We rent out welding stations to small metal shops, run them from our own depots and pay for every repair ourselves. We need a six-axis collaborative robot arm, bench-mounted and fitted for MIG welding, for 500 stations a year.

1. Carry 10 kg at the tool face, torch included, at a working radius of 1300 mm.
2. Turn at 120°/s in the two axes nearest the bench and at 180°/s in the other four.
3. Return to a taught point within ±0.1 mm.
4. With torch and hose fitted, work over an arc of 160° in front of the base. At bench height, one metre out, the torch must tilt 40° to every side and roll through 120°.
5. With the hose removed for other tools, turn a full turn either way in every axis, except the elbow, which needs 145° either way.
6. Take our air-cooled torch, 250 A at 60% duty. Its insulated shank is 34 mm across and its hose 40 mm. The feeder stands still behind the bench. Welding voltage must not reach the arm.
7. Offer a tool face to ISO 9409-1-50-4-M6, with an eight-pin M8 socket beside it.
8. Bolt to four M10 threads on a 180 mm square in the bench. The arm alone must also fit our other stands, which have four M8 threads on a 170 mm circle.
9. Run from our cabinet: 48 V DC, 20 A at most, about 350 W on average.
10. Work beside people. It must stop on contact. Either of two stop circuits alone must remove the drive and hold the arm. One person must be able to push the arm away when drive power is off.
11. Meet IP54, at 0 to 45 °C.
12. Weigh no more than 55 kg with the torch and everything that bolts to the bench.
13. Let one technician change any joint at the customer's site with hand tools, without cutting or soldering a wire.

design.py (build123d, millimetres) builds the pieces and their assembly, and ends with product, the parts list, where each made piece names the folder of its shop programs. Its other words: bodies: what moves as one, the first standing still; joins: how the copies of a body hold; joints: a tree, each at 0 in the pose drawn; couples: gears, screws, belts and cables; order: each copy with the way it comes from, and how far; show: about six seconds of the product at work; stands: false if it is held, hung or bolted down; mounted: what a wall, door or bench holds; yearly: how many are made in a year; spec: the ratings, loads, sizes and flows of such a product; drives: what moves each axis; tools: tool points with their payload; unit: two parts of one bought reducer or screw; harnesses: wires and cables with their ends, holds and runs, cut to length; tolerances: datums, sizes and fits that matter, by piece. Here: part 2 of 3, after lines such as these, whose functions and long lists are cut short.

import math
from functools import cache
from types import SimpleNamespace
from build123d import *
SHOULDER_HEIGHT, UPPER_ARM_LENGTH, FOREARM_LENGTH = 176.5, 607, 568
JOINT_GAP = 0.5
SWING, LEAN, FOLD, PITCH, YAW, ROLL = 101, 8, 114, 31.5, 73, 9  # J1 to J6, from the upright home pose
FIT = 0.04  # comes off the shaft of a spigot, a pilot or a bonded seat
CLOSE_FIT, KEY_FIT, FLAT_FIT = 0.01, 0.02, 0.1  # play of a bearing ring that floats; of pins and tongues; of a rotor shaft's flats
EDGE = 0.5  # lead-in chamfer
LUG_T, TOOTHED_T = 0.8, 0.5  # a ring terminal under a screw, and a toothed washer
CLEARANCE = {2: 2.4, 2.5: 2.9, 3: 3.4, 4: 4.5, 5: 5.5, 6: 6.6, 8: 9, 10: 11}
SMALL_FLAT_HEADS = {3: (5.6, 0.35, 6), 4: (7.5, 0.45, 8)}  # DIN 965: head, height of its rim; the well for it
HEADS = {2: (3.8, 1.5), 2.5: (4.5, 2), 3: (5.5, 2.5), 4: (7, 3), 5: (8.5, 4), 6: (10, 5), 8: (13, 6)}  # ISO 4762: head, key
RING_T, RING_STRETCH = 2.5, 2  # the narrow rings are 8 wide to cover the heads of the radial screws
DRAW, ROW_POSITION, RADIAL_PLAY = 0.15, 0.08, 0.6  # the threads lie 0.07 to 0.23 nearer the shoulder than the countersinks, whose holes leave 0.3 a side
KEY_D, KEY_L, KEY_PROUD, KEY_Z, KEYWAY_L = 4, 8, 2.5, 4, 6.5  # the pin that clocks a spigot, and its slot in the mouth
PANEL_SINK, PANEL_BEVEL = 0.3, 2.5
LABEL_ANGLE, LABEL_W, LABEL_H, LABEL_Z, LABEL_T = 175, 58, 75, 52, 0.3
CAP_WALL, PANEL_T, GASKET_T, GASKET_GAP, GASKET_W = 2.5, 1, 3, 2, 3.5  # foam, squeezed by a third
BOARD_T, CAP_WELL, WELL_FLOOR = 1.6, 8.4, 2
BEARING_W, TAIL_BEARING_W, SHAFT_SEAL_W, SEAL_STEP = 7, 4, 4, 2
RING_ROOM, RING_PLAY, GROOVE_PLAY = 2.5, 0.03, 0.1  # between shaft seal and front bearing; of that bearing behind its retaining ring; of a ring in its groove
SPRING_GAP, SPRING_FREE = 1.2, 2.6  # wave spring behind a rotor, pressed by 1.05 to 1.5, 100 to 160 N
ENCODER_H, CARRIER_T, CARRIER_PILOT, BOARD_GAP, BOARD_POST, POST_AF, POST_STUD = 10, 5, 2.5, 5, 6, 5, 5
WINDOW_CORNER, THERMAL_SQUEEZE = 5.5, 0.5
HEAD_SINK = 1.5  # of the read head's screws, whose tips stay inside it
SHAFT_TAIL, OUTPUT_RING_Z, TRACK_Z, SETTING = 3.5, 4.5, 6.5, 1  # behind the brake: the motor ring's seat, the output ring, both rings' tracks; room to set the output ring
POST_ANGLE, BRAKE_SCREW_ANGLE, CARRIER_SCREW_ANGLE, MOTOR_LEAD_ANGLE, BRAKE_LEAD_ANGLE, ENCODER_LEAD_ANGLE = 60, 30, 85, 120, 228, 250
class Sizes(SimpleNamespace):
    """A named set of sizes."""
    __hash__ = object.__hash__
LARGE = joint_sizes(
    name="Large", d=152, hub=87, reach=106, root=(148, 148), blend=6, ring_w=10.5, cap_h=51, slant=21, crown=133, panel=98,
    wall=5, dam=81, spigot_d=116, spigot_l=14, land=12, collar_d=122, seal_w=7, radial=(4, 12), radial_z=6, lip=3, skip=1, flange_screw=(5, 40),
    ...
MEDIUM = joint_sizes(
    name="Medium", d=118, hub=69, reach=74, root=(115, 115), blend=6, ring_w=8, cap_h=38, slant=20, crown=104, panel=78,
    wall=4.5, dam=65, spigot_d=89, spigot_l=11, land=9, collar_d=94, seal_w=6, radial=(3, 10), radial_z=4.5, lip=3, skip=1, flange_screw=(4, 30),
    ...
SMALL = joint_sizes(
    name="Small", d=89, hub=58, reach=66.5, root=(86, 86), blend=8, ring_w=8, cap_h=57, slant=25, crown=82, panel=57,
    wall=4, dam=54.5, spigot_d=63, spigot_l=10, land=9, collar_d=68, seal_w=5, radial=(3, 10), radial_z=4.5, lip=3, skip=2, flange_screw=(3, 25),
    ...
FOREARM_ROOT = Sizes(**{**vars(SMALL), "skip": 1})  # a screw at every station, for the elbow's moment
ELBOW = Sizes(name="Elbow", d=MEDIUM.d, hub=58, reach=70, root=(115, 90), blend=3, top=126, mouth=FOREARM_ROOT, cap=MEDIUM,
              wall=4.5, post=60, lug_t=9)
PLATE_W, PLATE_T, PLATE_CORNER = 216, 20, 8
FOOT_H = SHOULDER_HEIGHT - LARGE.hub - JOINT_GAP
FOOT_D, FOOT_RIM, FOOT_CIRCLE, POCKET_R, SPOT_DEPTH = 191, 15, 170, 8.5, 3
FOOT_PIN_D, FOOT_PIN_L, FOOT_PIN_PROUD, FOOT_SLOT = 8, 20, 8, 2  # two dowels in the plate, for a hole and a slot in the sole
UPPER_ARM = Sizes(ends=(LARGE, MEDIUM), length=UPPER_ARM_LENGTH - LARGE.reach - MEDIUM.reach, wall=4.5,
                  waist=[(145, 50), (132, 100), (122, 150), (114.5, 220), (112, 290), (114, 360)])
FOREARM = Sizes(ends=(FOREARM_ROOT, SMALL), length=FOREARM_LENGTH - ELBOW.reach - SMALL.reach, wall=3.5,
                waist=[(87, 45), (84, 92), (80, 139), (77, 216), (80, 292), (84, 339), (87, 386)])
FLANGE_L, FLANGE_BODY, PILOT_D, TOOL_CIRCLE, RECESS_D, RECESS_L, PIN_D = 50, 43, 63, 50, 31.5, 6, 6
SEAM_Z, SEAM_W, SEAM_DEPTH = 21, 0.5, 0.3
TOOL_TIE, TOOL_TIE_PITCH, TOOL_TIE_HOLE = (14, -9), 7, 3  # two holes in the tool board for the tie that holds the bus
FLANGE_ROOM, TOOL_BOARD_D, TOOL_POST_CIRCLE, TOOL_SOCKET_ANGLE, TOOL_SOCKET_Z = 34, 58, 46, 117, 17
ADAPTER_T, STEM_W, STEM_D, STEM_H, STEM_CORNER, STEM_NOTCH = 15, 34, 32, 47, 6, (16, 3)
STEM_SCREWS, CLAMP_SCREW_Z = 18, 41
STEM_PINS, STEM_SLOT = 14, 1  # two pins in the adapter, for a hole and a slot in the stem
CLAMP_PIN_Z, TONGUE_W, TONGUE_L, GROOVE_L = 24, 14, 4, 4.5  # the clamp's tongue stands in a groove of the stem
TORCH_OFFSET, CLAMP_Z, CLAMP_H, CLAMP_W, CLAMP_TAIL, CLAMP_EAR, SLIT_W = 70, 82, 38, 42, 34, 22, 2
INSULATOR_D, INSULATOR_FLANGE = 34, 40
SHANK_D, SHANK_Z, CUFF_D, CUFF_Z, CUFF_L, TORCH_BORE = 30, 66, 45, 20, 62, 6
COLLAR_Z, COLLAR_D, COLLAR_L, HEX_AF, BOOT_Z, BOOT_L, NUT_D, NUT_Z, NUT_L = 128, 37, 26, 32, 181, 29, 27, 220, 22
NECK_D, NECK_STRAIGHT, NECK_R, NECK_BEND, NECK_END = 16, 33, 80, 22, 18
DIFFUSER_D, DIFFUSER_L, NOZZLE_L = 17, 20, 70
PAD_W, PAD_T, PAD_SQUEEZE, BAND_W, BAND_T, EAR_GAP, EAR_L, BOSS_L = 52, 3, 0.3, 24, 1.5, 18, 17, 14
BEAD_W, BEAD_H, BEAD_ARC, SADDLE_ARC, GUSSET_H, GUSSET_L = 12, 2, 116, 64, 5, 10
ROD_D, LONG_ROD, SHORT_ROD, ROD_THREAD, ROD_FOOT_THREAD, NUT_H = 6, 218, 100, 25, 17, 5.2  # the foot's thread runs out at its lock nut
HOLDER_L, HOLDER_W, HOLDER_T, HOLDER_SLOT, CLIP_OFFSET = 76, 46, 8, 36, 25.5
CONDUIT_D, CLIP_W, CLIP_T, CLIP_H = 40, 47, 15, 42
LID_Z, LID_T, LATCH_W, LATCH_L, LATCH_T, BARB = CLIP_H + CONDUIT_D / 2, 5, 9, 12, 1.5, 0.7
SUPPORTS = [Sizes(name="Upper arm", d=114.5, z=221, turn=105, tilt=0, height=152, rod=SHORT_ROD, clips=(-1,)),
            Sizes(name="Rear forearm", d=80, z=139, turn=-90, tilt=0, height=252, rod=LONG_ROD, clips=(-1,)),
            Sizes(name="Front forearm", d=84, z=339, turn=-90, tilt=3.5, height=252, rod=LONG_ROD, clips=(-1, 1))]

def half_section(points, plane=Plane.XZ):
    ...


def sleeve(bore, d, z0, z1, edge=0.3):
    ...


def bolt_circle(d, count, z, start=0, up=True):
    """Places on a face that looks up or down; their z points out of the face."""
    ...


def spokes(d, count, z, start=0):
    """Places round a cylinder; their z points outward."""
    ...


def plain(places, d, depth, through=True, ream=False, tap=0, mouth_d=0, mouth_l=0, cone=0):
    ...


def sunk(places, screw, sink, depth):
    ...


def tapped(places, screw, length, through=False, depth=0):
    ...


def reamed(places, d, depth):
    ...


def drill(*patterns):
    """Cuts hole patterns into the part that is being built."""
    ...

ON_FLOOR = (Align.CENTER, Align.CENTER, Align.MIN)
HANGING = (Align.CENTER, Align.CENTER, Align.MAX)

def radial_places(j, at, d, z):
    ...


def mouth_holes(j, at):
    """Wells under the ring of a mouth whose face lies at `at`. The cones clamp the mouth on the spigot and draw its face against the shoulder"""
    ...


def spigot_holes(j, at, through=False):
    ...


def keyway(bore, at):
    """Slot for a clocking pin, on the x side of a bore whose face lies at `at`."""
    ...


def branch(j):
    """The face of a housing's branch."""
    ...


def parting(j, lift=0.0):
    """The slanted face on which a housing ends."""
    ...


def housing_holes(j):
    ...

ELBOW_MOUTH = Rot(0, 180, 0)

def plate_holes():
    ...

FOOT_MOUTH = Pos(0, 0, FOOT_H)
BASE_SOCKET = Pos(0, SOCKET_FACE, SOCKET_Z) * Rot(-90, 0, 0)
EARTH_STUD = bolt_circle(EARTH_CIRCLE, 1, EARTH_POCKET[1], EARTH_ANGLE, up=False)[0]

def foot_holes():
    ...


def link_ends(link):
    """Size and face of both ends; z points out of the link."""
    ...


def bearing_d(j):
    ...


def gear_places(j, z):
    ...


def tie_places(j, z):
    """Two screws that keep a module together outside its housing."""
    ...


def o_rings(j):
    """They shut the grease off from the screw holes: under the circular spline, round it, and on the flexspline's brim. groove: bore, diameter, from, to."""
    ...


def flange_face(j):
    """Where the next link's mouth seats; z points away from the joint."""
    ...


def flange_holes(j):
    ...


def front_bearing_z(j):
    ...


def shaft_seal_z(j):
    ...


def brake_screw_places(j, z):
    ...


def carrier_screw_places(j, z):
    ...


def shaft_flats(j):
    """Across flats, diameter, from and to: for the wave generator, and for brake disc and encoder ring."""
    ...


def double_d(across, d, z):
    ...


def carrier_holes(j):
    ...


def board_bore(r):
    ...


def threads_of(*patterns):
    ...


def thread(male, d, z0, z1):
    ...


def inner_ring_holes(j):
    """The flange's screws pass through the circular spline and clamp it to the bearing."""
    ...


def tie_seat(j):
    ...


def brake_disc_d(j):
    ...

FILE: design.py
@cache
def make_brake_disc(j):
    across, d, z0, _ = shaft_flats(j)[1]
    with BuildPart() as disc:
        revolve(half_section([(0, z0), (d + 4, z0), (d + 4, z0 + 1), (brake_disc_d(j), z0 + 1), (brake_disc_d(j), z0 + 4), (d + 4, z0 + 4),
                              (d + 4, j.brake_end - 4), (0, j.brake_end - 4)]), Axis.Z)
        extrude(double_d(across, d, z0), j.brake_l, mode=Mode.SUBTRACT)
    return disc.part


def ring_screws(r):
    """Where the tips of the set screws bear: the motor ring's on a flat of the shaft, the output ring's on the tube."""
    return spokes(r.tail_d - 2 - FLAT_FIT, 1, 2.4, 90), spokes(r.tube_end - CLOSE_FIT, 4, 7.9)[:2]


def ring_threads(r):
    walls = (r.encoder_d - r.tail_d + 2 + FLAT_FIT) / 2, 3
    return [tapped([tip * Pos(0, 0, wall) for tip in tips], 2, wall + 0.2, through=True) for tips, wall in zip(ring_screws(r), walls)]


@cache
def make_motor_encoder_ring(r):
    """z = 0 is the brake's back, as for the other two parts of the encoder."""
    with BuildPart() as ring:
        revolve(half_section([(r.shaft_bore, -3), (r.tail_d + 4, -3), (r.tail_d + 4, 0.9), (r.encoder_d, 0.9), (r.encoder_d, TRACK_Z), (r.encoder_d - 8, TRACK_Z),
                              (r.encoder_d - 8, SHAFT_TAIL + 0.5), (r.shaft_bore, SHAFT_TAIL + 0.5)]), Axis.Z)
        extrude(double_d(r.tail_d - 2, r.tail_d, -3), SHAFT_TAIL + 3, mode=Mode.SUBTRACT)
        drill(ring_threads(r)[0])
    return ring.part


@cache
def make_output_encoder_ring(r):
    """It slides on the tube, and is locked while a flat setting plate holds its track flush with the motor ring's."""
    bore, hub, d = r.tube_end + CLOSE_FIT, r.tube_end + 6, r.encoder_d - 10
    with BuildPart() as ring:
        revolve(half_section([(bore, OUTPUT_RING_Z), (d, OUTPUT_RING_Z, 0.2), (d, TRACK_Z, 0.2), (hub, TRACK_Z), (hub, ENCODER_H - 0.6), (bore, ENCODER_H - 0.6)]), Axis.Z)
        drill(ring_threads(r)[1])
    return ring.part


def read_head_holes(r):
    return tapped(bolt_circle(r.head_circle, 2, ENCODER_H, 90), 2, 3, through=True)


@cache
def make_read_head(r):
    with BuildPart() as head:
        revolve(half_section(sleeve(r.tail_bearing_d + 2, r.encoder_d, ENCODER_H - 3, ENCODER_H, 0)), Axis.Z)
        with BuildSketch(Plane.XY.offset(ENCODER_H - 3)), PolarLocations(r.encoder_d / 2 + 1, 1, ENCODER_LEAD_ANGLE):
            RectangleRounded(10, 7, 2)
        extrude(amount=1.6)
        drill(read_head_holes(r))
    return head.part


# ================================================================ standard parts
def hexagon(across, z=0.0):
    with BuildSketch(Plane.XY.offset(z)) as sketch:
        RegularPolygon(across / 2, 6, major_radius=False)
    return sketch.sketch


@cache
def make_screw(size, length):
    head, key = HEADS[size]
    with BuildPart() as screw:
        revolve(half_section([(0, -length), (size, -length, 0.1 * size), (size, 0), (head, 0), (head, size, 0.1 * size), (0, size)]), Axis.Z)
        extrude(hexagon(key, size), -0.55 * size, mode=Mode.SUBTRACT)
    return screw.part


@cache
def make_flat_screw(size, length):
    head, rim, _ = SMALL_FLAT_HEADS[size]
    with BuildPart() as screw:
        revolve(half_section([(0, -length), (size, -length, 0.1 * size), (size, (size - head) / 2 - rim), (head, -rim), (head, 0), (0, 0)]), Axis.Z)
        extrude(hexagon(HEADS[size][1] - 0.5), -0.44 * size, mode=Mode.SUBTRACT)
    return screw.part


@cache
def make_set_screw():
    with BuildPart() as screw:
        revolve(half_section([(0, -3), (2, -3, 0.25), (2, 0), (0, 0)]), Axis.Z)
        extrude(hexagon(0.9), -1.2, mode=Mode.SUBTRACT)
    return screw.part


@cache
def make_toothed_washer():
    """Pressed flat, as it sits."""
    with BuildPart() as washer:
        with BuildSketch():
            Circle(4)
            with PolarLocations(4, 8):
                Rectangle(2, 1, mode=Mode.SUBTRACT)
            Circle(2.15, mode=Mode.SUBTRACT)
        extrude(amount=TOOTHED_T)
    return washer.part


@cache
def make_nut():
    with BuildPart() as nut:
        extrude(hexagon(10), NUT_H)
        Hole(ROD_D / 2)
    return nut.part


@cache
def make_post(length, stud):
    with BuildPart() as post:
        extrude(hexagon(POST_AF), length)
        Cylinder(1.5, stud, align=HANGING)
        with Locations((0, 0, length)):
            Hole(1.5, post_thread(length))
    return post.part


def post_thread(length):
    return min(length - 2, 8)


@cache
def make_rod(d, length):
    """A support rod with M6 on both ends, or a dowel."""
    with BuildPart() as rod:
        Cylinder(d / 2, length, align=ON_FLOOR)
        chamfer(rod.edges().filter_by(GeomType.CIRCLE), EDGE)
    return rod.part


@cache
def make_socket(size, shank, across, nose_d, nose_l):
    """A round panel socket that screws into a wall from outside; z = 0 is the wall."""
    with BuildPart() as socket:
        extrude(hexagon(across), size / 5)
        Cylinder(size / 2, shank, align=HANGING)
        Cylinder(nose_d / 2, nose_l, align=ON_FLOOR)
        with Locations((0, 0, nose_l)):
            Hole(nose_d / 2 - 1.2, nose_l / 2)
    return socket.part


@cache
def make_angled_plug():
    with BuildPart() as plug:
        Cylinder(5, 15, align=ON_FLOOR)
        with Locations((0, 0, 11)):
            Cylinder(3.5, 18, rotation=(0, -90, 0), align=ON_FLOOR)
        Hole(3.9, 4)
    return plug.part


# ================================================================ tool flange and torch mount; z = 0 is the flange's mouth
TOOL_MOUTH = Rot(0, 180, 0)
TOOL_SOCKET = spokes(SMALL.d - 2, 1, TOOL_SOCKET_Z, TOOL_SOCKET_ANGLE)[0]
TOOL_BOARD = Pos(0, 0, FLANGE_ROOM - BOARD_POST) * Rot(180, 0, 0)
STEM_Z = FLANGE_L + ADAPTER_T
CLAMP_KEY = Pos(0, TORCH_OFFSET, CLAMP_Z + CLAMP_H) * Rot(0, 0, -90)


def tool_flange_profile():
    seat = SMALL.d - 2 * RING_T
    return [(0, FLANGE_ROOM), (SMALL.spigot_d, FLANGE_ROOM), (SMALL.spigot_d, 0, EDGE), (seat, 0), (seat, SMALL.ring_w), (SMALL.d, SMALL.ring_w),
            (SMALL.d, FLANGE_BODY, 1.5), (PILOT_D, FLANGE_BODY), (PILOT_D, FLANGE_L, EDGE), (RECESS_D, FLANGE_L, EDGE),
            (RECESS_D, FLANGE_L - RECESS_L), (0, FLANGE_L - RECESS_L)]


def tool_flange_holes():
    return [tapped(bolt_circle(TOOL_CIRCLE, 4, FLANGE_L, 45), 6, 9.5), plain(bolt_circle(TOOL_CIRCLE, 1, FLANGE_L, 90), PIN_D, 8, False, ream=True),
            tapped(bolt_circle(TOOL_POST_CIRCLE, 3, FLANGE_ROOM, POST_ANGLE, up=False), 3, POST_STUD + 1), *mouth_holes(SMALL, TOOL_MOUTH),
            plain([TOOL_SOCKET * Pos(0, 0, 1)], 16, 1, False), tapped([TOOL_SOCKET], 10, 13, through=True)]


@cache
def make_tool_flange():
    with BuildPart() as flange:
        revolve(half_section(tool_flange_profile()), Axis.Z)
        revolve(half_section(sleeve(SMALL.d - 2 * SEAM_DEPTH, SMALL.d + 1, SEAM_Z, SEAM_Z + SEAM_W, 0)), Axis.Z, mode=Mode.SUBTRACT)
        extrude(keyway(SMALL.spigot_d, TOOL_MOUTH), -KEYWAY_L, mode=Mode.SUBTRACT)
        drill(*tool_flange_holes())
    return flange.part


@cache
def make_tool_board():
    with BuildPart() as board:
        Cylinder(TOOL_BOARD_D / 2, BOARD_T, align=ON_FLOOR)
        with PolarLocations(TOOL_POST_CIRCLE / 2, 3, POST_ANGLE):
            Hole(1.6)
        with Locations(TOOL_TIE), GridLocations(0, TOOL_TIE_PITCH, 1, 2):
            Hole(TOOL_TIE_HOLE / 2)
    return board.part


def torch_adapter_profile():
    nose = FLANGE_L - RECESS_L + 1
    return [(0, nose), (RECESS_D - FIT, nose, EDGE), (RECESS_D - FIT, FLANGE_L), (PILOT_D, FLANGE_L, EDGE), (PILOT_D, STEM_Z, EDGE), (0, STEM_Z)]


def torch_adapter_holes():
    nose = FLANGE_L - RECESS_L + 1
    return [sunk(bolt_circle(TOOL_CIRCLE, 4, STEM_Z, 45), 6, 7, ADAPTER_T), plain(bolt_circle(TOOL_CIRCLE, 1, FLANGE_L, 90, up=False), PIN_D + 0.1, 10, False),
            sunk(bolt_circle(STEM_SCREWS, 2, nose, up=False), 5, 9, STEM_Z - nose), reamed(bolt_circle(STEM_PINS, 2, STEM_Z, 90), KEY_D, KEY_L / 2)]


@cache
def make_torch_adapter():
    with BuildPart() as adapter:
        revolve(half_section(torch_adapter_profile()), Axis.Z)
        drill(*torch_adapter_holes())
    return adapter.part


def stem_outline():
    with BuildSketch(Plane.XY.offset(STEM_Z)) as sketch:
        Rectangle(STEM_W, STEM_D)
        chamfer(sketch.vertices(), STEM_CORNER)
    return sketch.sketch


def facing_y(y, z, way):
    return [Pos(0, y, z) * Rot(-90 * way, 0, 0)]


def torch_stem_holes():
    return [tapped(bolt_circle(STEM_SCREWS, 2, STEM_Z, up=False), 5, 11), plain(facing_y(STEM_D / 2, STEM_Z + CLAMP_SCREW_Z, 1), CLEARANCE[6], STEM_D),
            reamed(facing_y(STEM_D / 2 - GROOVE_L, STEM_Z + CLAMP_PIN_Z, 1), PIN_D, 8), reamed(bolt_circle(STEM_PINS, 1, STEM_Z, 90, up=False), KEY_D + KEY_FIT, KEY_L / 2 + 1)]


def stem_slot():
    with BuildSketch(Plane.XY.offset(STEM_Z)) as sketch, Locations((0, -STEM_PINS / 2)):
        SlotCenterToCenter(STEM_SLOT, torch_stem_holes()[3].d, rotation=90)
    return sketch.sketch


@cache
def make_torch_stem():
    height, depth = STEM_NOTCH
    with BuildPart() as stem:
        extrude(stem_outline(), STEM_H)
        with Locations((0, -STEM_D / 2, STEM_Z)):
            Box(STEM_W, 2 * depth, height, align=ON_FLOOR, mode=Mode.SUBTRACT)
        with Locations((0, STEM_D / 2, STEM_Z)):
            Box(TONGUE_W, 2 * GROOVE_L, STEM_H, align=ON_FLOOR, mode=Mode.SUBTRACT)
        drill(*torch_stem_holes())
        extrude(stem_slot(), torch_stem_holes()[3].depth, mode=Mode.SUBTRACT)
    return stem.part


def clamp_outline():
    half, ear, y = CLAMP_W / 2, CLAMP_EAR / 2, TORCH_OFFSET
    side = [(TONGUE_W / 2 + 3, STEM_D / 2 - TONGUE_L), (half, y - 12), (half, y + 12), (ear, y + half), (ear, y + CLAMP_TAIL)]
    with BuildSketch(Plane.XY.offset(CLAMP_Z)) as sketch:
        Polygon(*side, *[(-x, y) for x, y in side[::-1]], align=None)
        fillet([v for v in sketch.vertices() if abs(v.Y - y) <= half], 8.5)
    return sketch.sketch


def pinch_places(x):
    return [Pos(x, TORCH_OFFSET + CLAMP_TAIL - 5.5, CLAMP_Z + z) * Rot(0, 90, 0) for z in (CLAMP_H / 4, 3 * CLAMP_H / 4)]


def torch_clamp_holes():
    nose = STEM_D / 2 - TONGUE_L
    return [tapped(facing_y(nose, STEM_Z + CLAMP_SCREW_Z, -1), 6, 19), plain(facing_y(nose, STEM_Z + CLAMP_PIN_Z, -1), PIN_D + 0.1, 9, False),
            tapped(pinch_places(CLAMP_EAR / 2), 5, CLAMP_EAR, through=True), plain(pinch_places(CLAMP_EAR / 2), CLEARANCE[5], CLAMP_EAR / 2, False)]


@cache
def make_torch_clamp():
    with BuildPart() as clamp:
        extrude(clamp_outline(), CLAMP_H)
        with Locations((0, TORCH_OFFSET, CLAMP_Z)):
            Hole(INSULATOR_D / 2)
            Box(SLIT_W, CLAMP_TAIL + 1, CLAMP_H, align=(Align.CENTER, Align.MIN, Align.MIN), mode=Mode.SUBTRACT)
        extrude(keyway(INSULATOR_D, CLAMP_KEY), -KEYWAY_L, mode=Mode.SUBTRACT)
        with Locations((0, STEM_D / 2 - TONGUE_L / 2, CLAMP_Z)), GridLocations(2 * TONGUE_W - KEY_FIT, 0, 2, 1):
            Box(TONGUE_W, TONGUE_L, CLAMP_H, align=ON_FLOOR, mode=Mode.SUBTRACT)
        drill(*torch_clamp_holes())
    return clamp.part


# ================================================================ the torch, bought; its axis is z
NECK_Z = NUT_Z + NUT_L
NECK_TIP = Pos(0, -NECK_R, NECK_Z + NECK_STRAIGHT) * Rot(NECK_BEND, 0, 0) * Pos(0, NECK_R, NECK_END)
STRAP_STUDS = [*spokes(COLLAR_D + 6, 1, COLLAR_Z + COLLAR_L / 2), *spokes(NUT_D + 10, 1, NUT_Z + NUT_L / 2)]
NECK_SCREW = spokes(NUT_D, 1, NECK_Z - 7, 215)[0]


@cache
def make_torch_body():
    with BuildPart() as body:
        revolve(half_section([(0, SHANK_Z), (SHANK_D - FIT, SHANK_Z, 1), (SHANK_D - FIT, BOOT_Z + 4), (35, BOOT_Z + 4), (35, BOOT_Z + 11), (SHANK_D - FIT, BOOT_Z + 11),
                              (SHANK_D - FIT, BOOT_Z + BOOT_L), (24, BOOT_Z + BOOT_L), (24, NECK_Z - 4), (0, NECK_Z - 4)]), Axis.Z)
        extrude(hexagon(HEX_AF, BOOT_Z), COLLAR_Z + COLLAR_L - BOOT_Z)
        Hole(TORCH_BORE / 2, NECK_Z)
    return body.part


@cache
def make_torch_insulator():
    """Moulded on the shank: keeps the welding voltage from the clamp, seats on it and is keyed in it"""
    seat = CLAMP_Z + CLAMP_H
    with BuildPart() as insulator:
        revolve(half_section([(SHANK_D - FIT, CLAMP_Z), (INSULATOR_D - FIT, CLAMP_Z, EDGE), (INSULATOR_D - FIT, seat), (INSULATOR_FLANGE, seat),
                              (INSULATOR_FLANGE, COLLAR_Z, EDGE), (SHANK_D - FIT, COLLAR_Z)]), Axis.Z)
        with Locations((0, 1 - INSULATOR_D / 2, seat)):
            Box(KEY_D, KEY_PROUD + 1, KEYWAY_L - 0.5, align=(Align.CENTER, Align.MAX, Align.MAX))
    return insulator.part


@cache
def make_neck_screw():
    """Locks the neck's nut."""
    with BuildPart() as screw:
        revolve(half_section([(0, -1.5), (3, -1.5), (3, 0), (5.5, 0), (5.5, 1.7, 1), (0, 1.7)]), Axis.Z)
        extrude(hexagon(2, 1.7), -1.1, mode=Mode.SUBTRACT)
    return screw.part


def strap_hole(k):
    return tapped([STRAP_STUDS[k]], 5, 5.8, through=True)


@cache
def make_torch_collar(k):
    """The brass collar under the clamp (0) and the neck's nut (1), each with a stud for the strap."""
    outline = [sleeve(SHANK_D, COLLAR_D, COLLAR_Z, COLLAR_Z + COLLAR_L, 0.5),
               [(24, NUT_Z), (NUT_D, NUT_Z), (NUT_D, NECK_Z, 2), (NECK_D, NECK_Z), (NECK_D, NECK_Z - 4), (24, NECK_Z - 4)]][k]
    with BuildPart() as collar:
        revolve(half_section(outline), Axis.Z)
        with Locations(STRAP_STUDS[k]):
            Cylinder(5, 6.4, align=HANGING)
        drill(strap_hole(k), *[plain([NECK_SCREW], 3, 2)] * k)
    return collar.part


@cache
def make_torch_boot():
    z = BOOT_Z + 11
    with BuildPart() as boot:
        revolve(half_section([(SHANK_D, z), (38, z, 1.5), (38, z + 7, 1.5), (32, z + 8), (32, z + 11), (35, z + 12), (35, BOOT_Z + BOOT_L, 1.5), (SHANK_D, BOOT_Z + BOOT_L)]), Axis.Z)
    return boot.part


@cache
def make_torch_neck():
    with BuildPart() as neck:
        with BuildLine(Plane.YZ):
            Line((0, NECK_Z - 4), (0, NECK_Z + NECK_STRAIGHT))
            bend = CenterArc((-NECK_R, NECK_Z + NECK_STRAIGHT), NECK_R, 0, NECK_BEND)
            Line(bend @ 1, bend @ 1 + (bend % 1) * NECK_END)
        with BuildSketch(Plane.XY.offset(NECK_Z - 4)):
            Circle(NECK_D / 2)
            Circle(TORCH_BORE / 2, mode=Mode.SUBTRACT)
        sweep()
    return neck.part


@cache
def make_diffuser():
    with BuildPart() as diffuser:
        revolve(half_section([(TORCH_BORE, 0), (DIFFUSER_D, 0, 0.5), (DIFFUSER_D, DIFFUSER_L), (12, DIFFUSER_L), (12, DIFFUSER_L + 10), (9, DIFFUSER_L + 10),
                              (9, NOZZLE_L - 4), (TORCH_BORE, NOZZLE_L - 4)]), Axis.Z)
        drill(plain(spokes(9, 4, NOZZLE_L - 18), 2, 3))
    return diffuser.part


@cache
def make_contact_tip():
    with BuildPart() as tip:
        revolve(half_section([(1.2, -7), (6, -7), (6, 0), (8, 0), (8, 14), (5, 22), (1.2, 22)]), Axis.Z)
    return tip.part


@cache
def make_nozzle():
    with BuildPart() as nozzle:
        revolve(half_section([(12, 0), (16, 0), (16, NOZZLE_L - 30), (13, NOZZLE_L), (10.5, NOZZLE_L), (13, NOZZLE_L - 30), (13, 10), (12, 10)]), Axis.Z)
    return nozzle.part


@cache
def make_cuff():
    with BuildPart() as cuff:
        revolve(half_section([(CONDUIT_D, CUFF_Z, 0.5), (CUFF_D, CUFF_Z, 1), (CUFF_D, SHANK_Z + 4), (INSULATOR_FLANGE, CUFF_Z + CUFF_L), (SHANK_D - 0.8, CUFF_Z + CUFF_L),
                              (SHANK_D - 0.8, SHANK_Z), (CONDUIT_D, SHANK_Z)]), Axis.Z)
    return cuff.part


# ================================================================ conduit supports; z is the link's axis, the rod stands along x
def band_r(s):
    return s.d / 2 + PAD_T - PAD_SQUEEZE


def rod_foot(s):
    """z runs up the rod from the link's axis."""
    return Pos(band_r(s), 0, 0) * Rot(0, 90 + s.tilt, 0) * Pos(0, 0, -band_r(s))


def ear_places(s, x):
    return [Pos(x, side * (band_r(s) + 10), 0) * Rot(0, -90, 0) for side in (1, -1)]

def clamp_threads(s):
    return [tapped([rod_foot(s) * Pos(0, 0, band_r(s) + BAND_T + BOSS_L)], ROD_D, BOSS_L - 1, through=True), tapped(ear_places(s, EAR_GAP / 2), 6, 8, through=True)]


@cache
def make_pad(s):
    with BuildPart() as pad:
        revolve(half_section(sleeve(s.d, s.d + 2 * PAD_T, -PAD_W / 2, PAD_W / 2, 0), Plane.XZ.rotated((0, 0, 1))), Axis.Z, 358)
    return pad.part


@cache
def make_half_clamp(s, way):
    """The half with the rod's boss (way 1), or the plain one (-1)."""
    r = band_r(s)
    with BuildPart() as half:
        with BuildSketch():
            Circle(r + BAND_T)
            with Locations((way * (EAR_GAP / 2 + 1), 0)):
                Rectangle(2, 2 * (r + EAR_L))
            Circle(r, mode=Mode.SUBTRACT)
            with Locations((way * (EAR_GAP / 2 + r), 0)):
                Rectangle(2 * r, 4 * r, mode=Mode.INTERSECT)
        extrude(amount=BAND_W / 2, both=True)
        fillet([e for e in half.edges().filter_by(Axis.X) if abs(e.center().Y) > r + EAR_L - 0.1], 7)
        root, crest = 2 * r + BAND_T, 2 * (r + BAND_T + BEAD_H)
        bead = [(root, -BEAD_W / 2), (crest, -BEAD_W / 4), (crest, BEAD_W / 4), (root, BEAD_W / 2)]
        revolve(half_section(bead, Plane.XZ.rotated((0, 0, 90 - 90 * way - BEAD_ARC / 2))), Axis.Z, BEAD_ARC)
        with BuildSketch(*[Plane.XY.offset(z) for z in (-BAND_W / 2, BAND_W / 2 - BAND_T)]):  # the ears' turned-up rims
            Polygon(*[(way * (EAR_GAP / 2 + x), r + y) for x, y in ((1, -4), (2 + GUSSET_H, -4), (1, GUSSET_L))][::way], align=None)
            mirror(about=Plane.XZ)
            Circle(r + BAND_T / 2, mode=Mode.SUBTRACT)
        extrude(amount=BAND_T, dir=(0, 0, 1))
        if way > 0:
            saddle = sleeve(root, crest + 1, 0.5 - BAND_W / 2, BAND_W / 2 - 0.5, 0)  # spot welded, it carries the boss
            revolve(half_section(saddle, Plane.XZ.rotated((0, 0, -SADDLE_ARC / 2))), Axis.Z, SADDLE_ARC)
            with Locations(rod_foot(s) * Pos(0, 0, r + 0.8)):
                Cylinder(6, BAND_T + BOSS_L - 0.8, align=ON_FLOOR)
            with Locations(*ear_places(s, EAR_GAP / 2)):
                Cylinder(5, 8, align=HANGING)
            drill(*clamp_threads(s))
        else:
            drill(plain(ear_places(s, -EAR_GAP / 2), CLEARANCE[6], 3))
    return half.part


def holder_outline():
    with BuildSketch() as sketch:
        RectangleRounded(HOLDER_W, HOLDER_L, 3)
        with GridLocations(HOLDER_W, 0, 2, 1):
            RectangleRounded(20, 18, 3, mode=Mode.SUBTRACT)
        Circle(CLEARANCE[ROD_D] / 2, mode=Mode.SUBTRACT)
        with GridLocations(0, 2 * CLIP_OFFSET, 1, 2):
            SlotOverall(HOLDER_SLOT, CLEARANCE[6], mode=Mode.SUBTRACT)
    return sketch.sketch


@cache
def make_holder_plate():
    with BuildPart() as plate:
        extrude(holder_outline(), HOLDER_T)
    return plate.part


def barbs():
    """Section of the lid's two hooks, each with its lead-in, and of their notches in the clip."""
    with BuildSketch(Plane.YZ) as sketch:
        side, tip = CLIP_W / 2, LID_Z - LATCH_L
        Polygon((side, tip), (side, tip + 2), (side - BARB, tip + 2), align=None)
        mirror(about=Plane.YZ)
    return sketch.sketch


@cache
def make_conduit_clip():
    side = CLIP_W / 2
    with BuildPart() as clip:
        with BuildSketch(Plane.YZ) as frame:
            Polygon((-10, 0), (10, 0), (side, CLIP_H - 16), (side, LID_Z), (-side, LID_Z), (-side, CLIP_H - 16), align=None)
            fillet(frame.vertices().filter_by(lambda v: 0 < v.Y < CLIP_H), side)
        extrude(amount=CLIP_T / 2, both=True)
        with BuildSketch(Plane.YZ), Locations((0, CLIP_H + side)):
            SlotCenterToCenter(CLIP_W, CONDUIT_D, rotation=90)
        extrude(amount=CLIP_T, both=True, mode=Mode.SUBTRACT)
        extrude(barbs(), LATCH_W / 2, both=True, mode=Mode.SUBTRACT)
        Box(36, 24, 7, align=ON_FLOOR)
        Hole(3, 10)
    return clip.part


@cache
def make_clip_lid():
    with BuildPart() as lid:
        with Locations((0, 0, LID_Z)):
            Box(CLIP_T, CLIP_W, LID_T, align=ON_FLOOR)
        fillet(lid.edges().filter_by(Axis.Y), 1.5)
        with Locations((0, 0, LID_Z - LATCH_L)), GridLocations(0, CLIP_W + LATCH_T, 1, 2):
            Box(LATCH_W, LATCH_T, LATCH_L + LID_T - 1, align=ON_FLOOR)
        extrude(barbs(), LATCH_W / 2, both=True)
    return lid.part


# ================================================================ where the joints stand
BACK = Pos(0, 0, -JOINT_GAP)
FOOT = Pos(0, 0, PLATE_T)
J1 = FOOT * Pos(0, 0, FOOT_H + JOINT_GAP) * Rot(0, 0, SWING)
J2 = J1 * branch(LARGE) * Pos(0, 0, JOINT_GAP) * Rot(0, 0, 180 - LEAN)
UPPER = J2 * branch(LARGE)
J3 = J2 * Pos(UPPER_ARM_LENGTH, 0, LARGE.hub - MEDIUM.hub) * Rot(0, 0, 180)
BEND = J3 * BACK * Rot(0, 180, 0) * Rot(0, 0, FOLD)
FORE = BEND * branch(ELBOW)
J4 = BEND * Pos(FOREARM_LENGTH, 0, ELBOW.hub - SMALL.hub) * Rot(0, 0, 180)
J5 = J4 * Rot(0, 0, 180 - PITCH) * BACK * branch(SMALL).inverse()
J6 = J5 * Rot(0, 0, 180 - YAW) * BACK * branch(SMALL).inverse()
TOOL = J6 * BACK * Rot(0, 180, 0) * Rot(0, 0, ROLL)
TORCH = TOOL * Pos(0, TORCH_OFFSET, 0)

# Each joint: its size, its housing's place and body, and the body and turn of its output
JOINTS = [Sizes(n=1, j=LARGE, at=J1, body="shoulder", driven="base", turn=180 - SWING, name="J1 base", home=0),
          Sizes(n=2, j=LARGE, at=J2, body="upper arm", driven="shoulder", turn=LEAN, name="J2 shoulder", home=-LEAN),
          Sizes(n=3, j=MEDIUM, at=J3, body="upper arm", driven="forearm", turn=180 - FOLD, name="J3 elbow", home=-FOLD),
          Sizes(n=4, j=SMALL, at=J4, body="forearm", driven="wrist 1", turn=-PITCH, name="J4 wrist 1", home=-PITCH),
          Sizes(n=5, j=SMALL, at=J5, body="wrist 1", driven="wrist 2", turn=-YAW, name="J5 wrist 2", home=-YAW),
          Sizes(n=6, j=SMALL, at=J6, body="wrist 2", driven="tool", turn=180 - ROLL, name="J6 tool roll", home=-ROLL)]

# ================================================================ the list of parts, with each copy's place, body, joins and step
GREY, WHITE, LIGHT_GREY, BLUE = "#b3bdc8", "#e4e7ee", "#b6bfc9", "#3c5a99"
BAR, CASTING, STEEL = "aluminium 6061-T6", "aluminium A356", "steel C45"  # the castings are aged to T6 before they are milled
PIECES, PLACES, JOINS = {}, {}, []
BODIES = {name: [] for name in ("base", "shoulder", "upper arm", "forearm", "wrist 1", "wrist 2", "tool")}


def copy_of(name, place, body, **facts):
    PIECES.setdefault(name, facts)
    PLACES.setdefault(name, []).append(place)
    BODIES.setdefault(body, []).append(f"{name}-{len(PLACES[name])}")
    return BODIES[body][-1]


def made(name, place, body, material, finish, folder=None, **facts):
    return copy_of(name, place, body, folder=(folder or name).lower().replace(" ", "_"), material=material, finish=finish, **facts)


def bought(name, place, body, sold_as, material, finish, grams, **facts):
    return copy_of(name, place, body, bought=sold_as, material=material, finish=finish, grams=grams, **facts)


def screws(size, length, at, places, body, sink=0.0, **facts):
    return [copy_of(f"Screw M{size}x{length}, thread lock", at * p * Pos(0, 0, -sink), body, bought=f"ISO4762 M{size}x{length}", **facts) for p in places]


def posts(name, length, stud, at, places, body):
    threads = [thread(True, 3, 0, -stud), thread(False, 3, length, length - post_thread(length))]
    return [bought(name, at * p, body, f"hexagon spacer M3 x {length}, stud {stud} with locking patch", "brass", "nickel", round(0.16 * length + 0.3, 1), threads=threads) for p in places]


def bearing(name, number, place, inner_body, outer_body, grams):
    sold_as = f"thin section ball bearing {number}-2RS P5 C3"
    return [bought(f"{name} {part} ring", place, body, sold_as, "bearing steel 100Cr6", "steel", round(share * grams, 1))
            for part, body, share in (("inner", inner_body, 0.35), ("outer", outer_body, 0.65))]


def point(at, x=0.0, y=0.0, z=0.0):
    return [round(v, 4) for v in (at * Pos(x, y, z)).position]


def way(at, x=0.0, y=0.0, z=1.0):
    return [round(v, 7) for v in ((at * Pos(x, y, z)).position - at.position).normalized()]


def put(copies, at, sign=1, travel=60):
    """A step: the copies come along the z of `at`, from its plus or minus side."""
    return {"put": [copies] if isinstance(copies, str) else copies, "from": way(at, z=sign), "travel": travel}


def join(a, b, how):
    JOINS.append([a, b, how])


def dowels(name, d, length, at, holes, piece, body):
    """Pressed to the floor of their holes."""
    pins = [copy_of(name, at * p * Pos(0, 0, -holes.depth), body, bought=f"ISO2338 {d}x{length}") for p in holes.places]
    JOINS.extend([pin, piece, "press"] for pin in pins)
    return put(pins, at * holes.places[0], 1, 20)


def clocking_pin(j, at, piece, body):
    return dowels("Clocking pin", KEY_D, KEY_L, at, spigot_holes(j, Location())[1], piece, body)


def close_mouth(j, at, link, body):
    """Radial screws through a mouth into the spigot inside it, and the ring over their heads. The faces are put together dry."""
    size = "M{}x{}".format(*j.radial)
    (d, length), name = j.radial, f"Radial screw {size}, thread lock"
    steps = [put(bought(name, p, body, f"countersunk Torx screw DIN 965 {size}, 10.9", "bolt steel 23MnB4", "zinc steel", round(0.007 * d * d * length, 1),
                        threads=[thread(True, d, -0.55 * d, -length)]), p, 1, 30) for p in radial_places(j, at, j.spigot_d + 2 * (j.lip + DRAW), DRAW - j.radial_z)]
    ring = made(f"{j.name} rubber band", at, body, "silicone", f"{BLUE} rubber")
    join(ring, link, "press")  # held by its own stretch
    return [*steps, {"put": [ring], "in_place": "opened"}]  # it waits on the link and is stretched into its seat


def close_cap(h, housing, at, body, colour, tone, button=False):
    j, top = h.cap, at * Pos(0, 0, h.top)
    gasket = made(f"{j.name} cap gasket", at * parting(h).location, body, "foam", f"{colour} rubber" if h is ELBOW else f"{GREY} rubber")
    join(gasket, housing, "glue")  # self-adhesive closed-cell EPDM
    cap = made(f"{j.name} cap, {tone}", top, body, "ABS", f"{colour} plastic", f"{j.name} cap")
    fixing = [copy_of("Cap screw M3x8", top * p, body, bought="ISO4762 M3x8") for p in bolt_circle(j.rear.post_circle, 3, WELL_FLOOR - CAP_WELL, POST_ANGLE)]
    name = "Button panel" if button else f"{j.name} cap panel"
    panel = made(f"{name}, {tone}", top * Pos(0, 0, -PANEL_T - PANEL_SINK), body, "ABS", f"{colour} plastic", name)
    join(panel, cap, "glue")  # by removable transfer tape: it seals the screws, and is lifted at the notch for service
    aside = []
    if button:  # it goes on the cap first, and is plugged in as the cap is closed
        key = bought("Teach button", BUTTON, body, "sealed dome key 20 mm, self-adhesive, with lead", "PC", "#39454f plastic", 4)
        join(key, cap, "glue")
        aside, cap = [{"group": "button cap", "steps": [put(cap, at), put(key, at)]}], "@button cap"
    return [*aside, put(gasket, at, 1, 110), put(cap, at, 1, 110), put(fixing, at, 1, 25), put(panel, at, 1, 20)]


def build_joint(J, colour, cap_colour, tone):
    """Lists the copies of one joint. J.build puts it together aside, J.close shuts it once it is wired."""
    j, r, at, body, size = J.j, J.j.rear, J.at, J.body, J.j.name
    out, rotor, rear = at * Rot(0, 0, J.turn), f"J{J.n} rotor", at * Pos(0, 0, J.j.brake_end)
    motor = f"frameless servo motor {j.stator_d} x {j.stack}, 48 V, {j.motor_nm} N m"
    gear = f"strain wave reducer SHG-{j.gear}-100, hat type, with crossed roller bearing"
    brake = f"spring-applied brake {j.brake_nm} N m, 48 V"
    encoder = f"dual absolute magnetic encoder {r.encoder_d}, 20 bit"

    J.housing = made(f"{size} housing", at, body, CASTING, f"{colour} paint")
    can = made(f"{size} motor can", at, body, BAR, "aluminium")
    plate = made(f"{size} adapter plate", at, body, BAR, "aluminium")
    shaft = made(f"{size} rotor shaft", at, rotor, STEEL, "steel")
    J.flange = made(f"{size} output flange", out, J.driven, j.flange_metal, "blackened steel" if j.flange_metal == STEEL else "anodised aluminium")
    tube = made(f"{size} cable tube", out, J.driven, BAR, "anodised aluminium")
    carrier = made(f"{size} encoder carrier", at, body, BAR, "aluminium")
    pad = bought(f"{r.name} thermal pad", at * Pos(*r.pad[2:], j.carrier_top), body, f"thermal pad {r.pad[0]} x {r.pad[1]} x {BOARD_GAP + THERMAL_SQUEEZE}, 6 W/mK, self-adhesive",
                 "silicone", "grey rubber", round(0.017 * r.pad[0] * r.pad[1]))
    spring = bought(f"{size} wave spring", at * Pos(0, 0, j.spring_seat - SPRING_GAP), body, f"wave spring washer for bearings of {bearing_d(j)}, free height {SPRING_FREE}",
                    "spring steel", "steel", round(bearing_d(j) * j.spring[1] / 15, 1), flexible=True)
    J.board = made(f"{r.name} drive board", at * Pos(0, 0, j.board_z), body, "FR4", "green")
    J.stator = bought(f"{size} motor stator", at, body, motor, "electrical steel M270-35A", "copper", j.stator_g)
    J.rotor = bought(f"{size} motor rotor", at, rotor, motor, "steel", "nickel", j.rotor_g)
    J.wave, flex, outer, inner, spline = [
        bought(f"{size} {name}", place, carried_by, gear, "alloy steel 42CrMo4", "steel", round(share * j.gear_g))
        for name, place, carried_by, share in (("wave generator", at, rotor, 0.13), ("flexspline", at, body, 0.06), ("crossed roller bearing outer ring", at, body, 0.36),
                                               ("crossed roller bearing inner ring", out, J.driven, 0.32), ("circular spline", out, J.driven, 0.13))]
    J.geared = flex if J.n < 3 else spline  # the member that turns with the joint
    PIECES[f"{size} crossed roller bearing inner ring"]["threads"] = threads_of(inner_ring_holes(j))
    J.brake = bought(f"{size} brake body", at, body, brake, "steel", "blackened steel", round(0.9 * j.brake_g))
    disc = bought(f"{size} brake disc", at, rotor, brake, "steel", "steel", round(0.1 * j.brake_g))
    fast_ring = bought(f"{r.name} motor encoder ring", rear, rotor, encoder, "stainless steel 430", "blackened steel", r.encoder_d // 2, threads=threads_of(ring_threads(r)[0]))
    slow_ring = bought(f"{r.name} output encoder ring", rear, J.driven, encoder, "stainless steel 430", "blackened steel", r.encoder_d // 4, threads=threads_of(ring_threads(r)[1]))
    fast_screws, slow_screws = [[put(copy_of("Set screw M2x3, thread lock", rear * tip * Pos(0, 0, 3), carried_by, bought="ISO4026 M2x3"), rear * tip, 1, 25) for tip in tips]
                                for tips, carried_by in zip(ring_screws(r), (rotor, J.driven))]
    J.head = bought(f"{r.name} encoder read head", rear, body, encoder, "FR4", "green", r.encoder_d // 6, threads=threads_of(read_head_holes(r)))
    front = bearing(f"{size} rotor bearing", j.bearing, at * Pos(0, 0, front_bearing_z(j)), rotor, body, 0.85 * j.shaft_d)
    back = bearing(f"{size} rotor bearing", j.bearing, at * Pos(0, 0, j.back_bearing_z), rotor, body, 0.85 * j.shaft_d)
    tail = bearing(f"{r.name} tail bearing", r.tail_bearing, rear * Pos(0, 0, ENCODER_H), J.driven, body, 5)
    shaft_seal = bought(f"{size} shaft seal", at * Pos(0, 0, shaft_seal_z(j) + SHAFT_SEAL_W) * Rot(180, 0, 0), body,
                        f"rotary lip seal {j.shaft_d} x {j.shaft_d + 7} x {SHAFT_SEAL_W}", "rubber NBR", "black rubber", 3)
    seal = bought(f"{size} output seal", at * Pos(0, 0, 1), body, f"rotary lip seal {j.collar_d} x {j.gear_d + SEAL_STEP} x {j.seal_w}", "rubber NBR", "black rubber", j.gear - 7)  # moulded to size by a seal maker
    nose_seal = bought(f"{r.name} nose seal", out * Pos(0, 0, j.spline_z - SHAFT_SEAL_W), J.driven,  # keeps the grease out of the hollow shaft, and so from brake and encoder
                       "rotary lip seal {} x {} x {}".format(*r.nose_seal, SHAFT_SEAL_W), "rubber NBR", "black rubber", 2)
    cam_ring, front_ring = [bought(f"{size} {name}", at, rotor, f"constant section retaining ring {d} for a DIN 471 circlip groove", "spring steel", "blackened steel",
                                   round(0.025 * d * (groove[1] - GROOVE_PLAY) * groove[-1], 1), flexible=True)
                            for name, d, groove in (("retaining ring", j.cam_seat[0], j.cam_ring), ("front retaining ring", j.shaft_d, j.bearing_ring))]
    face_ring, rim_ring, brim_ring = [copy_of(f"{size} {name} O-ring", at * Pos(0, 0, o.z), body if name == "brim" else J.driven, bought=f"ORING {o.bore}x{o.cord}", material="rubber NBR")
                                      for name, o in o_rings(j).items()]
    # The front bearing is bonded in the plate and stands between a shoulder and a ring of the shaft: it takes the gear's thrust both ways. The back one floats on the wave spring.
    JOINS.extend([[J.stator, can, "glue"], [J.rotor, shaft, "glue"], [J.wave, shaft, "press"], [cam_ring, shaft, "snap"], [tube, J.flange, "glue"], [pad, carrier, "glue"],
                  [front[0], shaft, "press"], [front_ring, shaft, "snap"], [back[0], shaft, "press"], [front[1], plate, "glue"], [plate, can, "press"], [plate, flex, "press"],
                  [tail[1], carrier, "glue"], [shaft_seal, plate, "press"], [nose_seal, J.flange, "press"], [seal, J.housing, "press"]])

    circle = lambda z: bolt_circle(r.post_circle, 3, z, POST_ANGLE)
    bolts = flange_holes(j)[0]
    J.posts = posts(f"{r.name} cap post", r.cap_post, POST_STUD, at, circle(j.board_z + BOARD_T), body)
    # The rotor runs in on a mandrel through its bore, which holds the magnets off the stator and backs the shaft while the wave generator is pressed on.
    # The output ring is set flush with the motor ring before its screws are locked; a feeler through the carrier's window then finds 0.25 to 0.75 under the head.
    module = [put(can, at), put(J.stator, at, -1), put(spring, at, -1, 70), put(f"@J{J.n} rotor", at, -1, 130), put(f"@J{J.n} adapter", at, -1, 80),
              put(brim_ring, at, -1), put([J.wave, flex, outer, inner, spline], at, -1), put(cam_ring, at, -1), put(screws(*j.tie_screw, at, tie_places(j, tie_seat(j)), body), at, -1),
              put(f"@J{J.n} output", at, -1, 170), put(screws(*j.flange_screw, out, bolts.places, J.driven, bolts.mouth_l), at, -1),
              put([J.brake, disc], at), put(screws(3, 16, at, brake_screw_places(j, j.can_end + 10), body), at),
              put(fast_ring, at), *fast_screws, put(slow_ring, at), *slow_screws,
              put(f"@J{J.n} carrier", at), put(screws(3, 35, at, carrier_screw_places(j, j.carrier_top), body, 3), at), put(pad, at),
              put(posts("Board post", BOARD_POST, POST_STUD, at, circle(j.board_z - BOARD_POST), body), at), put(J.board, at), put(J.posts, at)]
    J.build = [{"group": f"J{J.n} rotor", "steps": [put(shaft, at), put(J.rotor, at, -1, 110), put(front, at, -1, 80), put(front_ring, at, -1, 80), put(back, at)]},
               {"group": f"J{J.n} adapter", "steps": [put(plate, at), put(shaft_seal, at)]},
               {"group": f"J{J.n} output", "steps": [put(J.flange, at), clocking_pin(j, out * flange_face(j), J.flange, J.driven), put(nose_seal, at),
                                                     put(face_ring, at), put(rim_ring, at), put(tube, at)]},
               {"group": f"J{J.n} carrier", "steps": [put(carrier, at), put(tail, at, -1), put(J.head, at, -1), put(screws(2, 6, at, carrier_holes(j)[1].places, body, HEAD_SINK), at)]},
               {"group": f"J{J.n} module", "steps": module},
               {"group": f"J{J.n}", "steps": [put(J.housing, at), put(f"@J{J.n} module", at, -1, 220),
                                              put(screws(*j.gear_screw, at, gear_places(j, j.race_z), body), at, -1, 100), put(seal, at, -1, 40)]}]
    grommet = bought(f"{r.name} bus grommet", at * Pos(0, 0, j.board_z), body, f"split grommet {board_bore(r)} x {r.tube_bore - 2}", "TPU", "black plastic", round(board_bore(r) / 24, 1))
    join(grommet, J.board, "press")  # its lips snap over the board
    J.close = [put(grommet, at, 1, 25), *close_cap(j, J.housing, at, body, cap_colour, tone, button=J.n == 6)]


def build_tool():
    flange = made("Tool flange", TOOL, "tool", BAR, "anodised aluminium")
    socket = bought("Tool socket", TOOL * TOOL_SOCKET, "tool", "M8 panel socket, 8 pins, M10 x 1, with O-ring and leads", "brass", "nickel", 8, threads=[thread(True, 10, 0, -8)])
    places = bolt_circle(TOOL_POST_CIRCLE, 3, BOARD_T, POST_ANGLE)
    return {"group": "tool flange", "steps": [
        put(flange, TOOL), put(socket, TOOL * TOOL_SOCKET), put(posts("Board post", BOARD_POST, POST_STUD, TOOL, tool_flange_holes()[2].places, "tool"), TOOL, -1),
        put(made("Tool board", TOOL * TOOL_BOARD, "tool", "FR4", "green"), TOOL, -1), put(screws(3, 5, TOOL * TOOL_BOARD, places, "tool"), TOOL, -1)]}


def build_torch():
    torch, across, tip = "MIG machine torch 250 A, air cooled, insulated shank, 22 degree neck", TOOL * Rot(-90, 0, 0), TORCH * NECK_TIP
    bolts, _, stem_bolts, stem_pins = torch_adapter_holes()
    adapter, stem, clamp = [made(name, TOOL, "tool", BAR, "anodised aluminium") for name in ("Torch adapter", "Torch stem", "Torch clamp")]
    unit = [bought("Torch body", TORCH, "tool", torch, "brass", "nickel", 480),
            bought("Torch insulator", TORCH, "tool", torch, "bakelite", "#6b5238 plastic", 17),
            bought("Torch neck screw", TORCH * NECK_SCREW, "tool", torch, "stainless steel 304", "stainless steel", 0.4),
            bought("Torch collar", TORCH, "tool", torch, "brass", "brass", 55, threads=threads_of(strap_hole(0))),
            bought("Torch ring", TORCH * Pos(0, 0, BOOT_Z), "tool", torch, "silicone", "black rubber", 2),
            bought("Torch boot", TORCH, "tool", torch, "silicone", "black rubber", 6),
            bought("Torch neck nut", TORCH, "tool", torch, "brass", "brass", 35, threads=threads_of(strap_hole(1))),
            bought("Torch neck", TORCH, "tool", torch, "copper", "black paint", 95),
            bought("Gas diffuser", tip, "tool", torch, "brass", "brass", 50, threads=[thread(True, 12, DIFFUSER_L, DIFFUSER_L + 10), thread(False, 6, NOZZLE_L - 4, NOZZLE_L - 13)])]
    contact = bought("Contact tip", tip * Pos(0, 0, NOZZLE_L - 4), "tool", "contact tip M6 for 1.0 wire", "copper", "copper", 9, threads=[thread(True, 6, 0, -7)])
    nozzle = bought("Gas nozzle", tip * Pos(0, 0, DIFFUSER_L), "tool", "conical gas nozzle, insulated", "copper", "nickel", 38, threads=[thread(False, 12, 0, 10)])
    cuff = bought("Conduit cuff", TORCH, "tool", "rubber end cuff for conduit 30 x 40", "rubber EPDM", "black rubber", 45)
    plug = bought("Tool plug", TOOL * TOOL_SOCKET * Pos(0, 0, 2), "tool", "M8 angled plug, 8 pins", "TPU", "black plastic", 6)
    JOINS.extend([[unit[1], clamp, "clamp"], [cuff, unit[0], "press"], [plug, "Tool socket-1", "press"]])
    return [dowels("Dowel", PIN_D, 16, TOOL, tool_flange_holes()[1], "Tool flange-1", "tool"),
            {"group": "torch mount", "steps": [put(adapter, TOOL), dowels("Clocking pin", KEY_D, KEY_L, TOOL, stem_pins, adapter, "tool"), put(stem, TOOL),
                                               put(screws(5, 20, TOOL, stem_bolts.places, "tool", stem_bolts.mouth_l), TOOL, -1),
                                               dowels("Dowel", PIN_D, 16, TOOL, torch_stem_holes()[2], stem, "tool")]},
            put("@torch mount", TOOL), put(screws(6, 16, TOOL, bolts.places, "tool", bolts.mouth_l), TOOL, 1, 80), put(clamp, across),
            put(screws(6, 45, TOOL, facing_y(-STEM_D / 2, STEM_Z + CLAMP_SCREW_Z, -1), "tool", finish="zinc steel"), across, -1),
            put(unit, TOOL, 1, 80), put(screws(5, 20, TOOL, pinch_places(CLAMP_EAR / 2), "tool"), TOOL * Rot(0, 90, 0)),
            put(contact, tip, 1, 12), put(nozzle, tip, 1, 72), put(cuff, TOOL, -1, 25), put(plug, TOOL * TOOL_SOCKET, 1, 6),
            put(screws(5, 6, TORCH, STRAP_STUDS, "tool", -LUG_T, finish="zinc steel"), TOOL * Rot(0, 90, 0))]


def build_support(s, link_at, link, body):
    """Pad, pipe clamp, rod, plate and clips. s.clip is the clip that carries the conduit, s.eye its middle; s.close snaps the lids on over it."""
    at = link_at * Pos(0, 0, s.z) * Rot(0, 0, s.turn)
    up, radial, sold_as = at * rod_foot(s), at * Rot(0, 90, 0), f"stainless pipe clamp {round(2 * band_r(s))} with M6 boss"
    seat, deck = up * Pos(0, 0, s.height), up * Pos(0, 0, s.height + HOLDER_T)
    pad = made(f"{s.name} pad band", at, body, "rubber EPDM", "black rubber")
    upper = bought(f"{s.name} clamp, boss half", at, body, sold_as, "stainless steel 304", "stainless steel", round(0.7 * s.d), threads=threads_of(*clamp_threads(s)))
    lower = bought(f"{s.name} clamp, plain half", at, body, sold_as, "stainless steel 304", "stainless steel", round(0.55 * s.d))
    rod = made("Long rod" if s.rod == LONG_ROD else "Short rod", deck * Pos(0, 0, NUT_H + 1.8 - s.rod), body, "alloy steel 42CrMo4", "zinc steel",
               threads=[thread(True, ROD_D, 0, ROD_FOOT_THREAD), thread(True, ROD_D, s.rod, s.rod - ROD_THREAD)])
    nuts = [copy_of("Nut M6", place, body, bought="ISO4032 M6") for place in (up * Pos(0, 0, band_r(s) + BAND_T + BOSS_L), seat * Pos(0, 0, -NUT_H), deck)]
    plate = made("Holder plate", seat, body, "acetal (POM)", "#2f3d48 plastic")
    clips = [bought("Conduit clip", deck * Pos(0, side * CLIP_OFFSET, 0), body, "conduit holder 30 x 40 with M6 insert", "PA6", "#35444f plastic", 21,
                    threads=[thread(False, 6, 0, 10)]) for side in s.clips]
    lids = [bought("Clip lid", deck * Pos(0, side * CLIP_OFFSET, 0), body, "snap-on lid for conduit holder 30 x 40", "PA6", "#35444f plastic", 5) for side in s.clips]
    JOINS.extend([lid, clip, "snap"] for lid, clip in zip(lids, clips))
    s.close = put(lids, up, 1, 20)
    s.clip, s.eye = clips[0], deck * Pos(0, s.clips[0] * CLIP_OFFSET, CLIP_H)
    JOINS.extend([[upper, pad, "clamp"], [pad, link, "glue"]])  # the strip is self-adhesive
    return [{"put": [pad], "in_place": "wound"}, put(upper, radial, 1, 45), put(lower, radial, -1, 45), put(screws(6, 30, at, ear_places(s, -EAR_GAP / 2 - 2), body, finish="zinc steel"), radial, -1, 40),
            {"group": f"{s.name} rod", "steps": [put(rod, up), put(nuts[0], up, -1), put(nuts[1], up), put(plate, up), put(nuts[2], up), put(clips, up),
                                                 put(screws(6, 16, seat, [Pos(0, side * CLIP_OFFSET, 0) * Rot(180, 0, 0) for side in s.clips], body), up, -1, 30)]},
            put(f"@{s.name} rod", up, 1, 30)]


def build_arm():
    for J in JOINTS:
        build_joint(J, *((GREY, WHITE, "white") if J.n < 4 else (WHITE, LIGHT_GREY, "grey")))
    one, two, three, four, five, six = JOINTS
    plate = made("Mounting plate", Location(), "base", "mild steel S235", "#364753 paint")
    foot = made("Foot", FOOT, "base", CASTING, f"{GREY} paint")
    socket = bought("Base socket", FOOT * BASE_SOCKET, "base", "M23 panel socket, 16 pins of 8 A and earth, M20 x 1.5, with O-ring and leads", "brass", "nickel", 55, threads=[thread(True, 20, 0, -10)])
    upper = made("Upper arm", UPPER, "upper arm", CASTING, f"{GREY} paint")
    elbow = made("Elbow housing", BEND, "forearm", CASTING, f"{WHITE} paint")
    fore = made("Forearm", FORE, "forearm", CASTING, f"{WHITE} paint")
    order = [step for J in JOINTS for step in J.build] + [build_tool()]
    earth = copy_of("Earth screw", FOOT * EARTH_STUD * Pos(0, 0, LUG_T + TOOTHED_T), "base", bought="ISO4762 M4x8")
    washer = bought("Earth washer", FOOT * EARTH_STUD, "base", "toothed lock washer DIN 6797 A 4.3", "spring steel", "zinc steel", 0.1)
    sealant = bought("Foot sealant", FOOT, "base", "neutral-cure silicone sealant", "silicone", "grey rubber", 2)
    join(sealant, foot, "glue")  # renewed whenever the foot is lifted
    label = bought("Rating plate", J1, one.body, f"self-adhesive rating plate {LABEL_W} x {LABEL_H}", "PET", f"{WHITE} plastic", 2)
    join(label, one.housing, "glue")
    for name, link, piece, at in (("upper arm", UPPER_ARM, upper, UPPER), ("forearm", FOREARM, fore, FORE)):
        order.append({"group": name, "steps": [put(piece, at), *[clocking_pin(j, at * end, piece, name) for j, end in link_ends(link)]]})
    order += [{"group": "foot", "steps": [put(foot, FOOT), put(socket, FOOT * BASE_SOCKET), put(washer, FOOT, -1), put(earth, FOOT, -1), put(sealant, FOOT, -1)]},
              put(plate, FOOT), dowels("Foot dowel", FOOT_PIN_D, FOOT_PIN_L, Location(), plate_holes()[2], plate, "base"),
              put("@foot", FOOT), put(screws(8, 25, FOOT, foot_holes()[0].places, "base", SPOT_DEPTH), FOOT, 1, 120),
              put("@J1", J1), *close_mouth(LARGE, FOOT * FOOT_MOUTH, foot, "base"),
              put("@J2", J2), *close_mouth(LARGE, J1 * branch(LARGE), one.housing, one.body),
              put("@upper arm", UPPER), *close_mouth(LARGE, UPPER, two.housing, two.body),
              put("@J3", UPPER), *close_mouth(MEDIUM, J3 * branch(MEDIUM), three.housing, three.body),
              put(elbow, BEND), *close_mouth(MEDIUM, BEND * ELBOW_MOUTH, elbow, "forearm"),
              put(posts("Elbow cap post", ELBOW.post, POST_STUD, BEND, housing_holes(ELBOW).places, "forearm"), BEND),
              put("@forearm", FORE), *close_mouth(FOREARM_ROOT, FORE, elbow, "forearm"),
              put("@J4", FORE), *close_mouth(SMALL, J4 * branch(SMALL), four.housing, four.body),
              put("@J5", J4, -1), *close_mouth(SMALL, J5 * branch(SMALL), five.housing, five.body),
              put("@J6", J5, -1), *close_mouth(SMALL, J6 * branch(SMALL), six.housing, six.body),
              put("@tool flange", TOOL), *close_mouth(SMALL, TOOL * TOOL_MOUTH, "Tool flange-1", "tool")]
    order += [step for J in JOINTS for step in J.close] + close_cap(ELBOW, elbow, BEND, "forearm", WHITE, "white")
    bezel = made("Button bezel", BUTTON * Pos(0, 0, PANEL_T), six.body, "ABS", "#1d2830 plastic")
    join(bezel, "Button panel, grey-1", "glue")
    order += [put(bezel, J6), put(label, J1 * spokes(0, 1, 0, LABEL_ANGLE)[0], 1, 20), *build_torch(), *build_support(SUPPORTS[0], UPPER, upper, "upper arm")]
    order += [step for s in SUPPORTS[1:] for step in build_support(s, FORE, fore, "forearm")]
    return order + [s.close for s in SUPPORTS]


BUTTON = J6 * Pos(0, 0, SMALL.top - PANEL_T - PANEL_SINK)
ORDER = build_arm()


# The controller's limits while torch and conduit are fitted, J1 to J6, from the pose as drawn. The bare arm has the full ranges.
# They leave the whole reach, 45 degrees of tilt to every side for a fillet a metre out, and 135 of roll for a corner. The roll leads the cuff away from J6's branch.
# They also keep the front clip from J1's cap (J3 at 247) and the last cap from the front clamp (J4 at -123).
WELDING_LIMITS = [(-90, 90), (-70, 40), (-10, 155), (-55, 40), (-45, 50), (-20, 115)]

def hinges(J):
    limit, ends = 160 if J.n == 3 else 360, (J.driven, J.body) if J.n < 3 else (J.body, J.driven)
    axis = {"type": "hinge", "at": point(J.at, z=(J.j.race_z + J.j.brim_z) / 2), "axis": way(J.at)}
    return [{"name": J.name, "on": ends[0], "moves": ends[1], "range": [-limit - J.home, limit - J.home], "limits_with_conduit": WELDING_LIMITS[J.n - 1], **axis},
            {"name": f"J{J.n} motor", "on": J.body, "moves": f"J{J.n} rotor", **axis, "at": point(J.at, z=J.j.stack_z + J.j.stack / 2)}]


# ================================================================ fits: bands on the sizes as drawn
# Wave generator off the gear's axis, by the loosest fits: 0.004 (gear pilot in an H6 brim) + 0.012 (front bearing) + 0.013 (can pilot, back bearing) = 0.029.
# The positions of 0.01 lie between seats that are cut in one chucking.
# Reading gap 0.5: plate, can, carrier and shaft give +-0.11, the bearing's width -0.06, ring and head +-0.08.
K6 = [-0.015, 0.004]


def fit(d, z, size, at=Location(), **more):
    return {"at": point(at, z=z), "d": round(d, 3), "size": size, **more}


def on_face(d, z, at=Location()):
    """A point on a turned face, between its holes."""
    return point(at * Rot(0, 0, 45), d / 2, 0, z)


def level(d, z, band):
    """A face's place along the axis, from the datums."""
    return {"at": on_face(d, z), "place": band}


def row(places):
    return [{"at": point(p), "position": ROW_POSITION} for p in places]


def mouth_fits(j, at):
    return [fit(j.spigot_d, -j.land / 2, "H8", at), *row(radial_places(j, at, j.spigot_d + 1, -j.radial_z))]


def spigot_fits(j, at):
    return [fit(j.spigot_d - FIT, j.spigot_l / 2, "h8", at), *row(radial_places(j, at, j.spigot_d - 6, j.radial_z - DRAW))]


def mouth_datums(j, at):
    """Each row of radial holes is jigged and gauged from the face and the register of its own end."""
    return [on_face(j.spigot_d + 3, 0, at), on_face(j.spigot_d, -1.5, at)]


def spigot_datums(j, at):
    return [on_face(j.spigot_d + 2, 0, at), on_face(j.spigot_d - FIT, 1.5, at)]
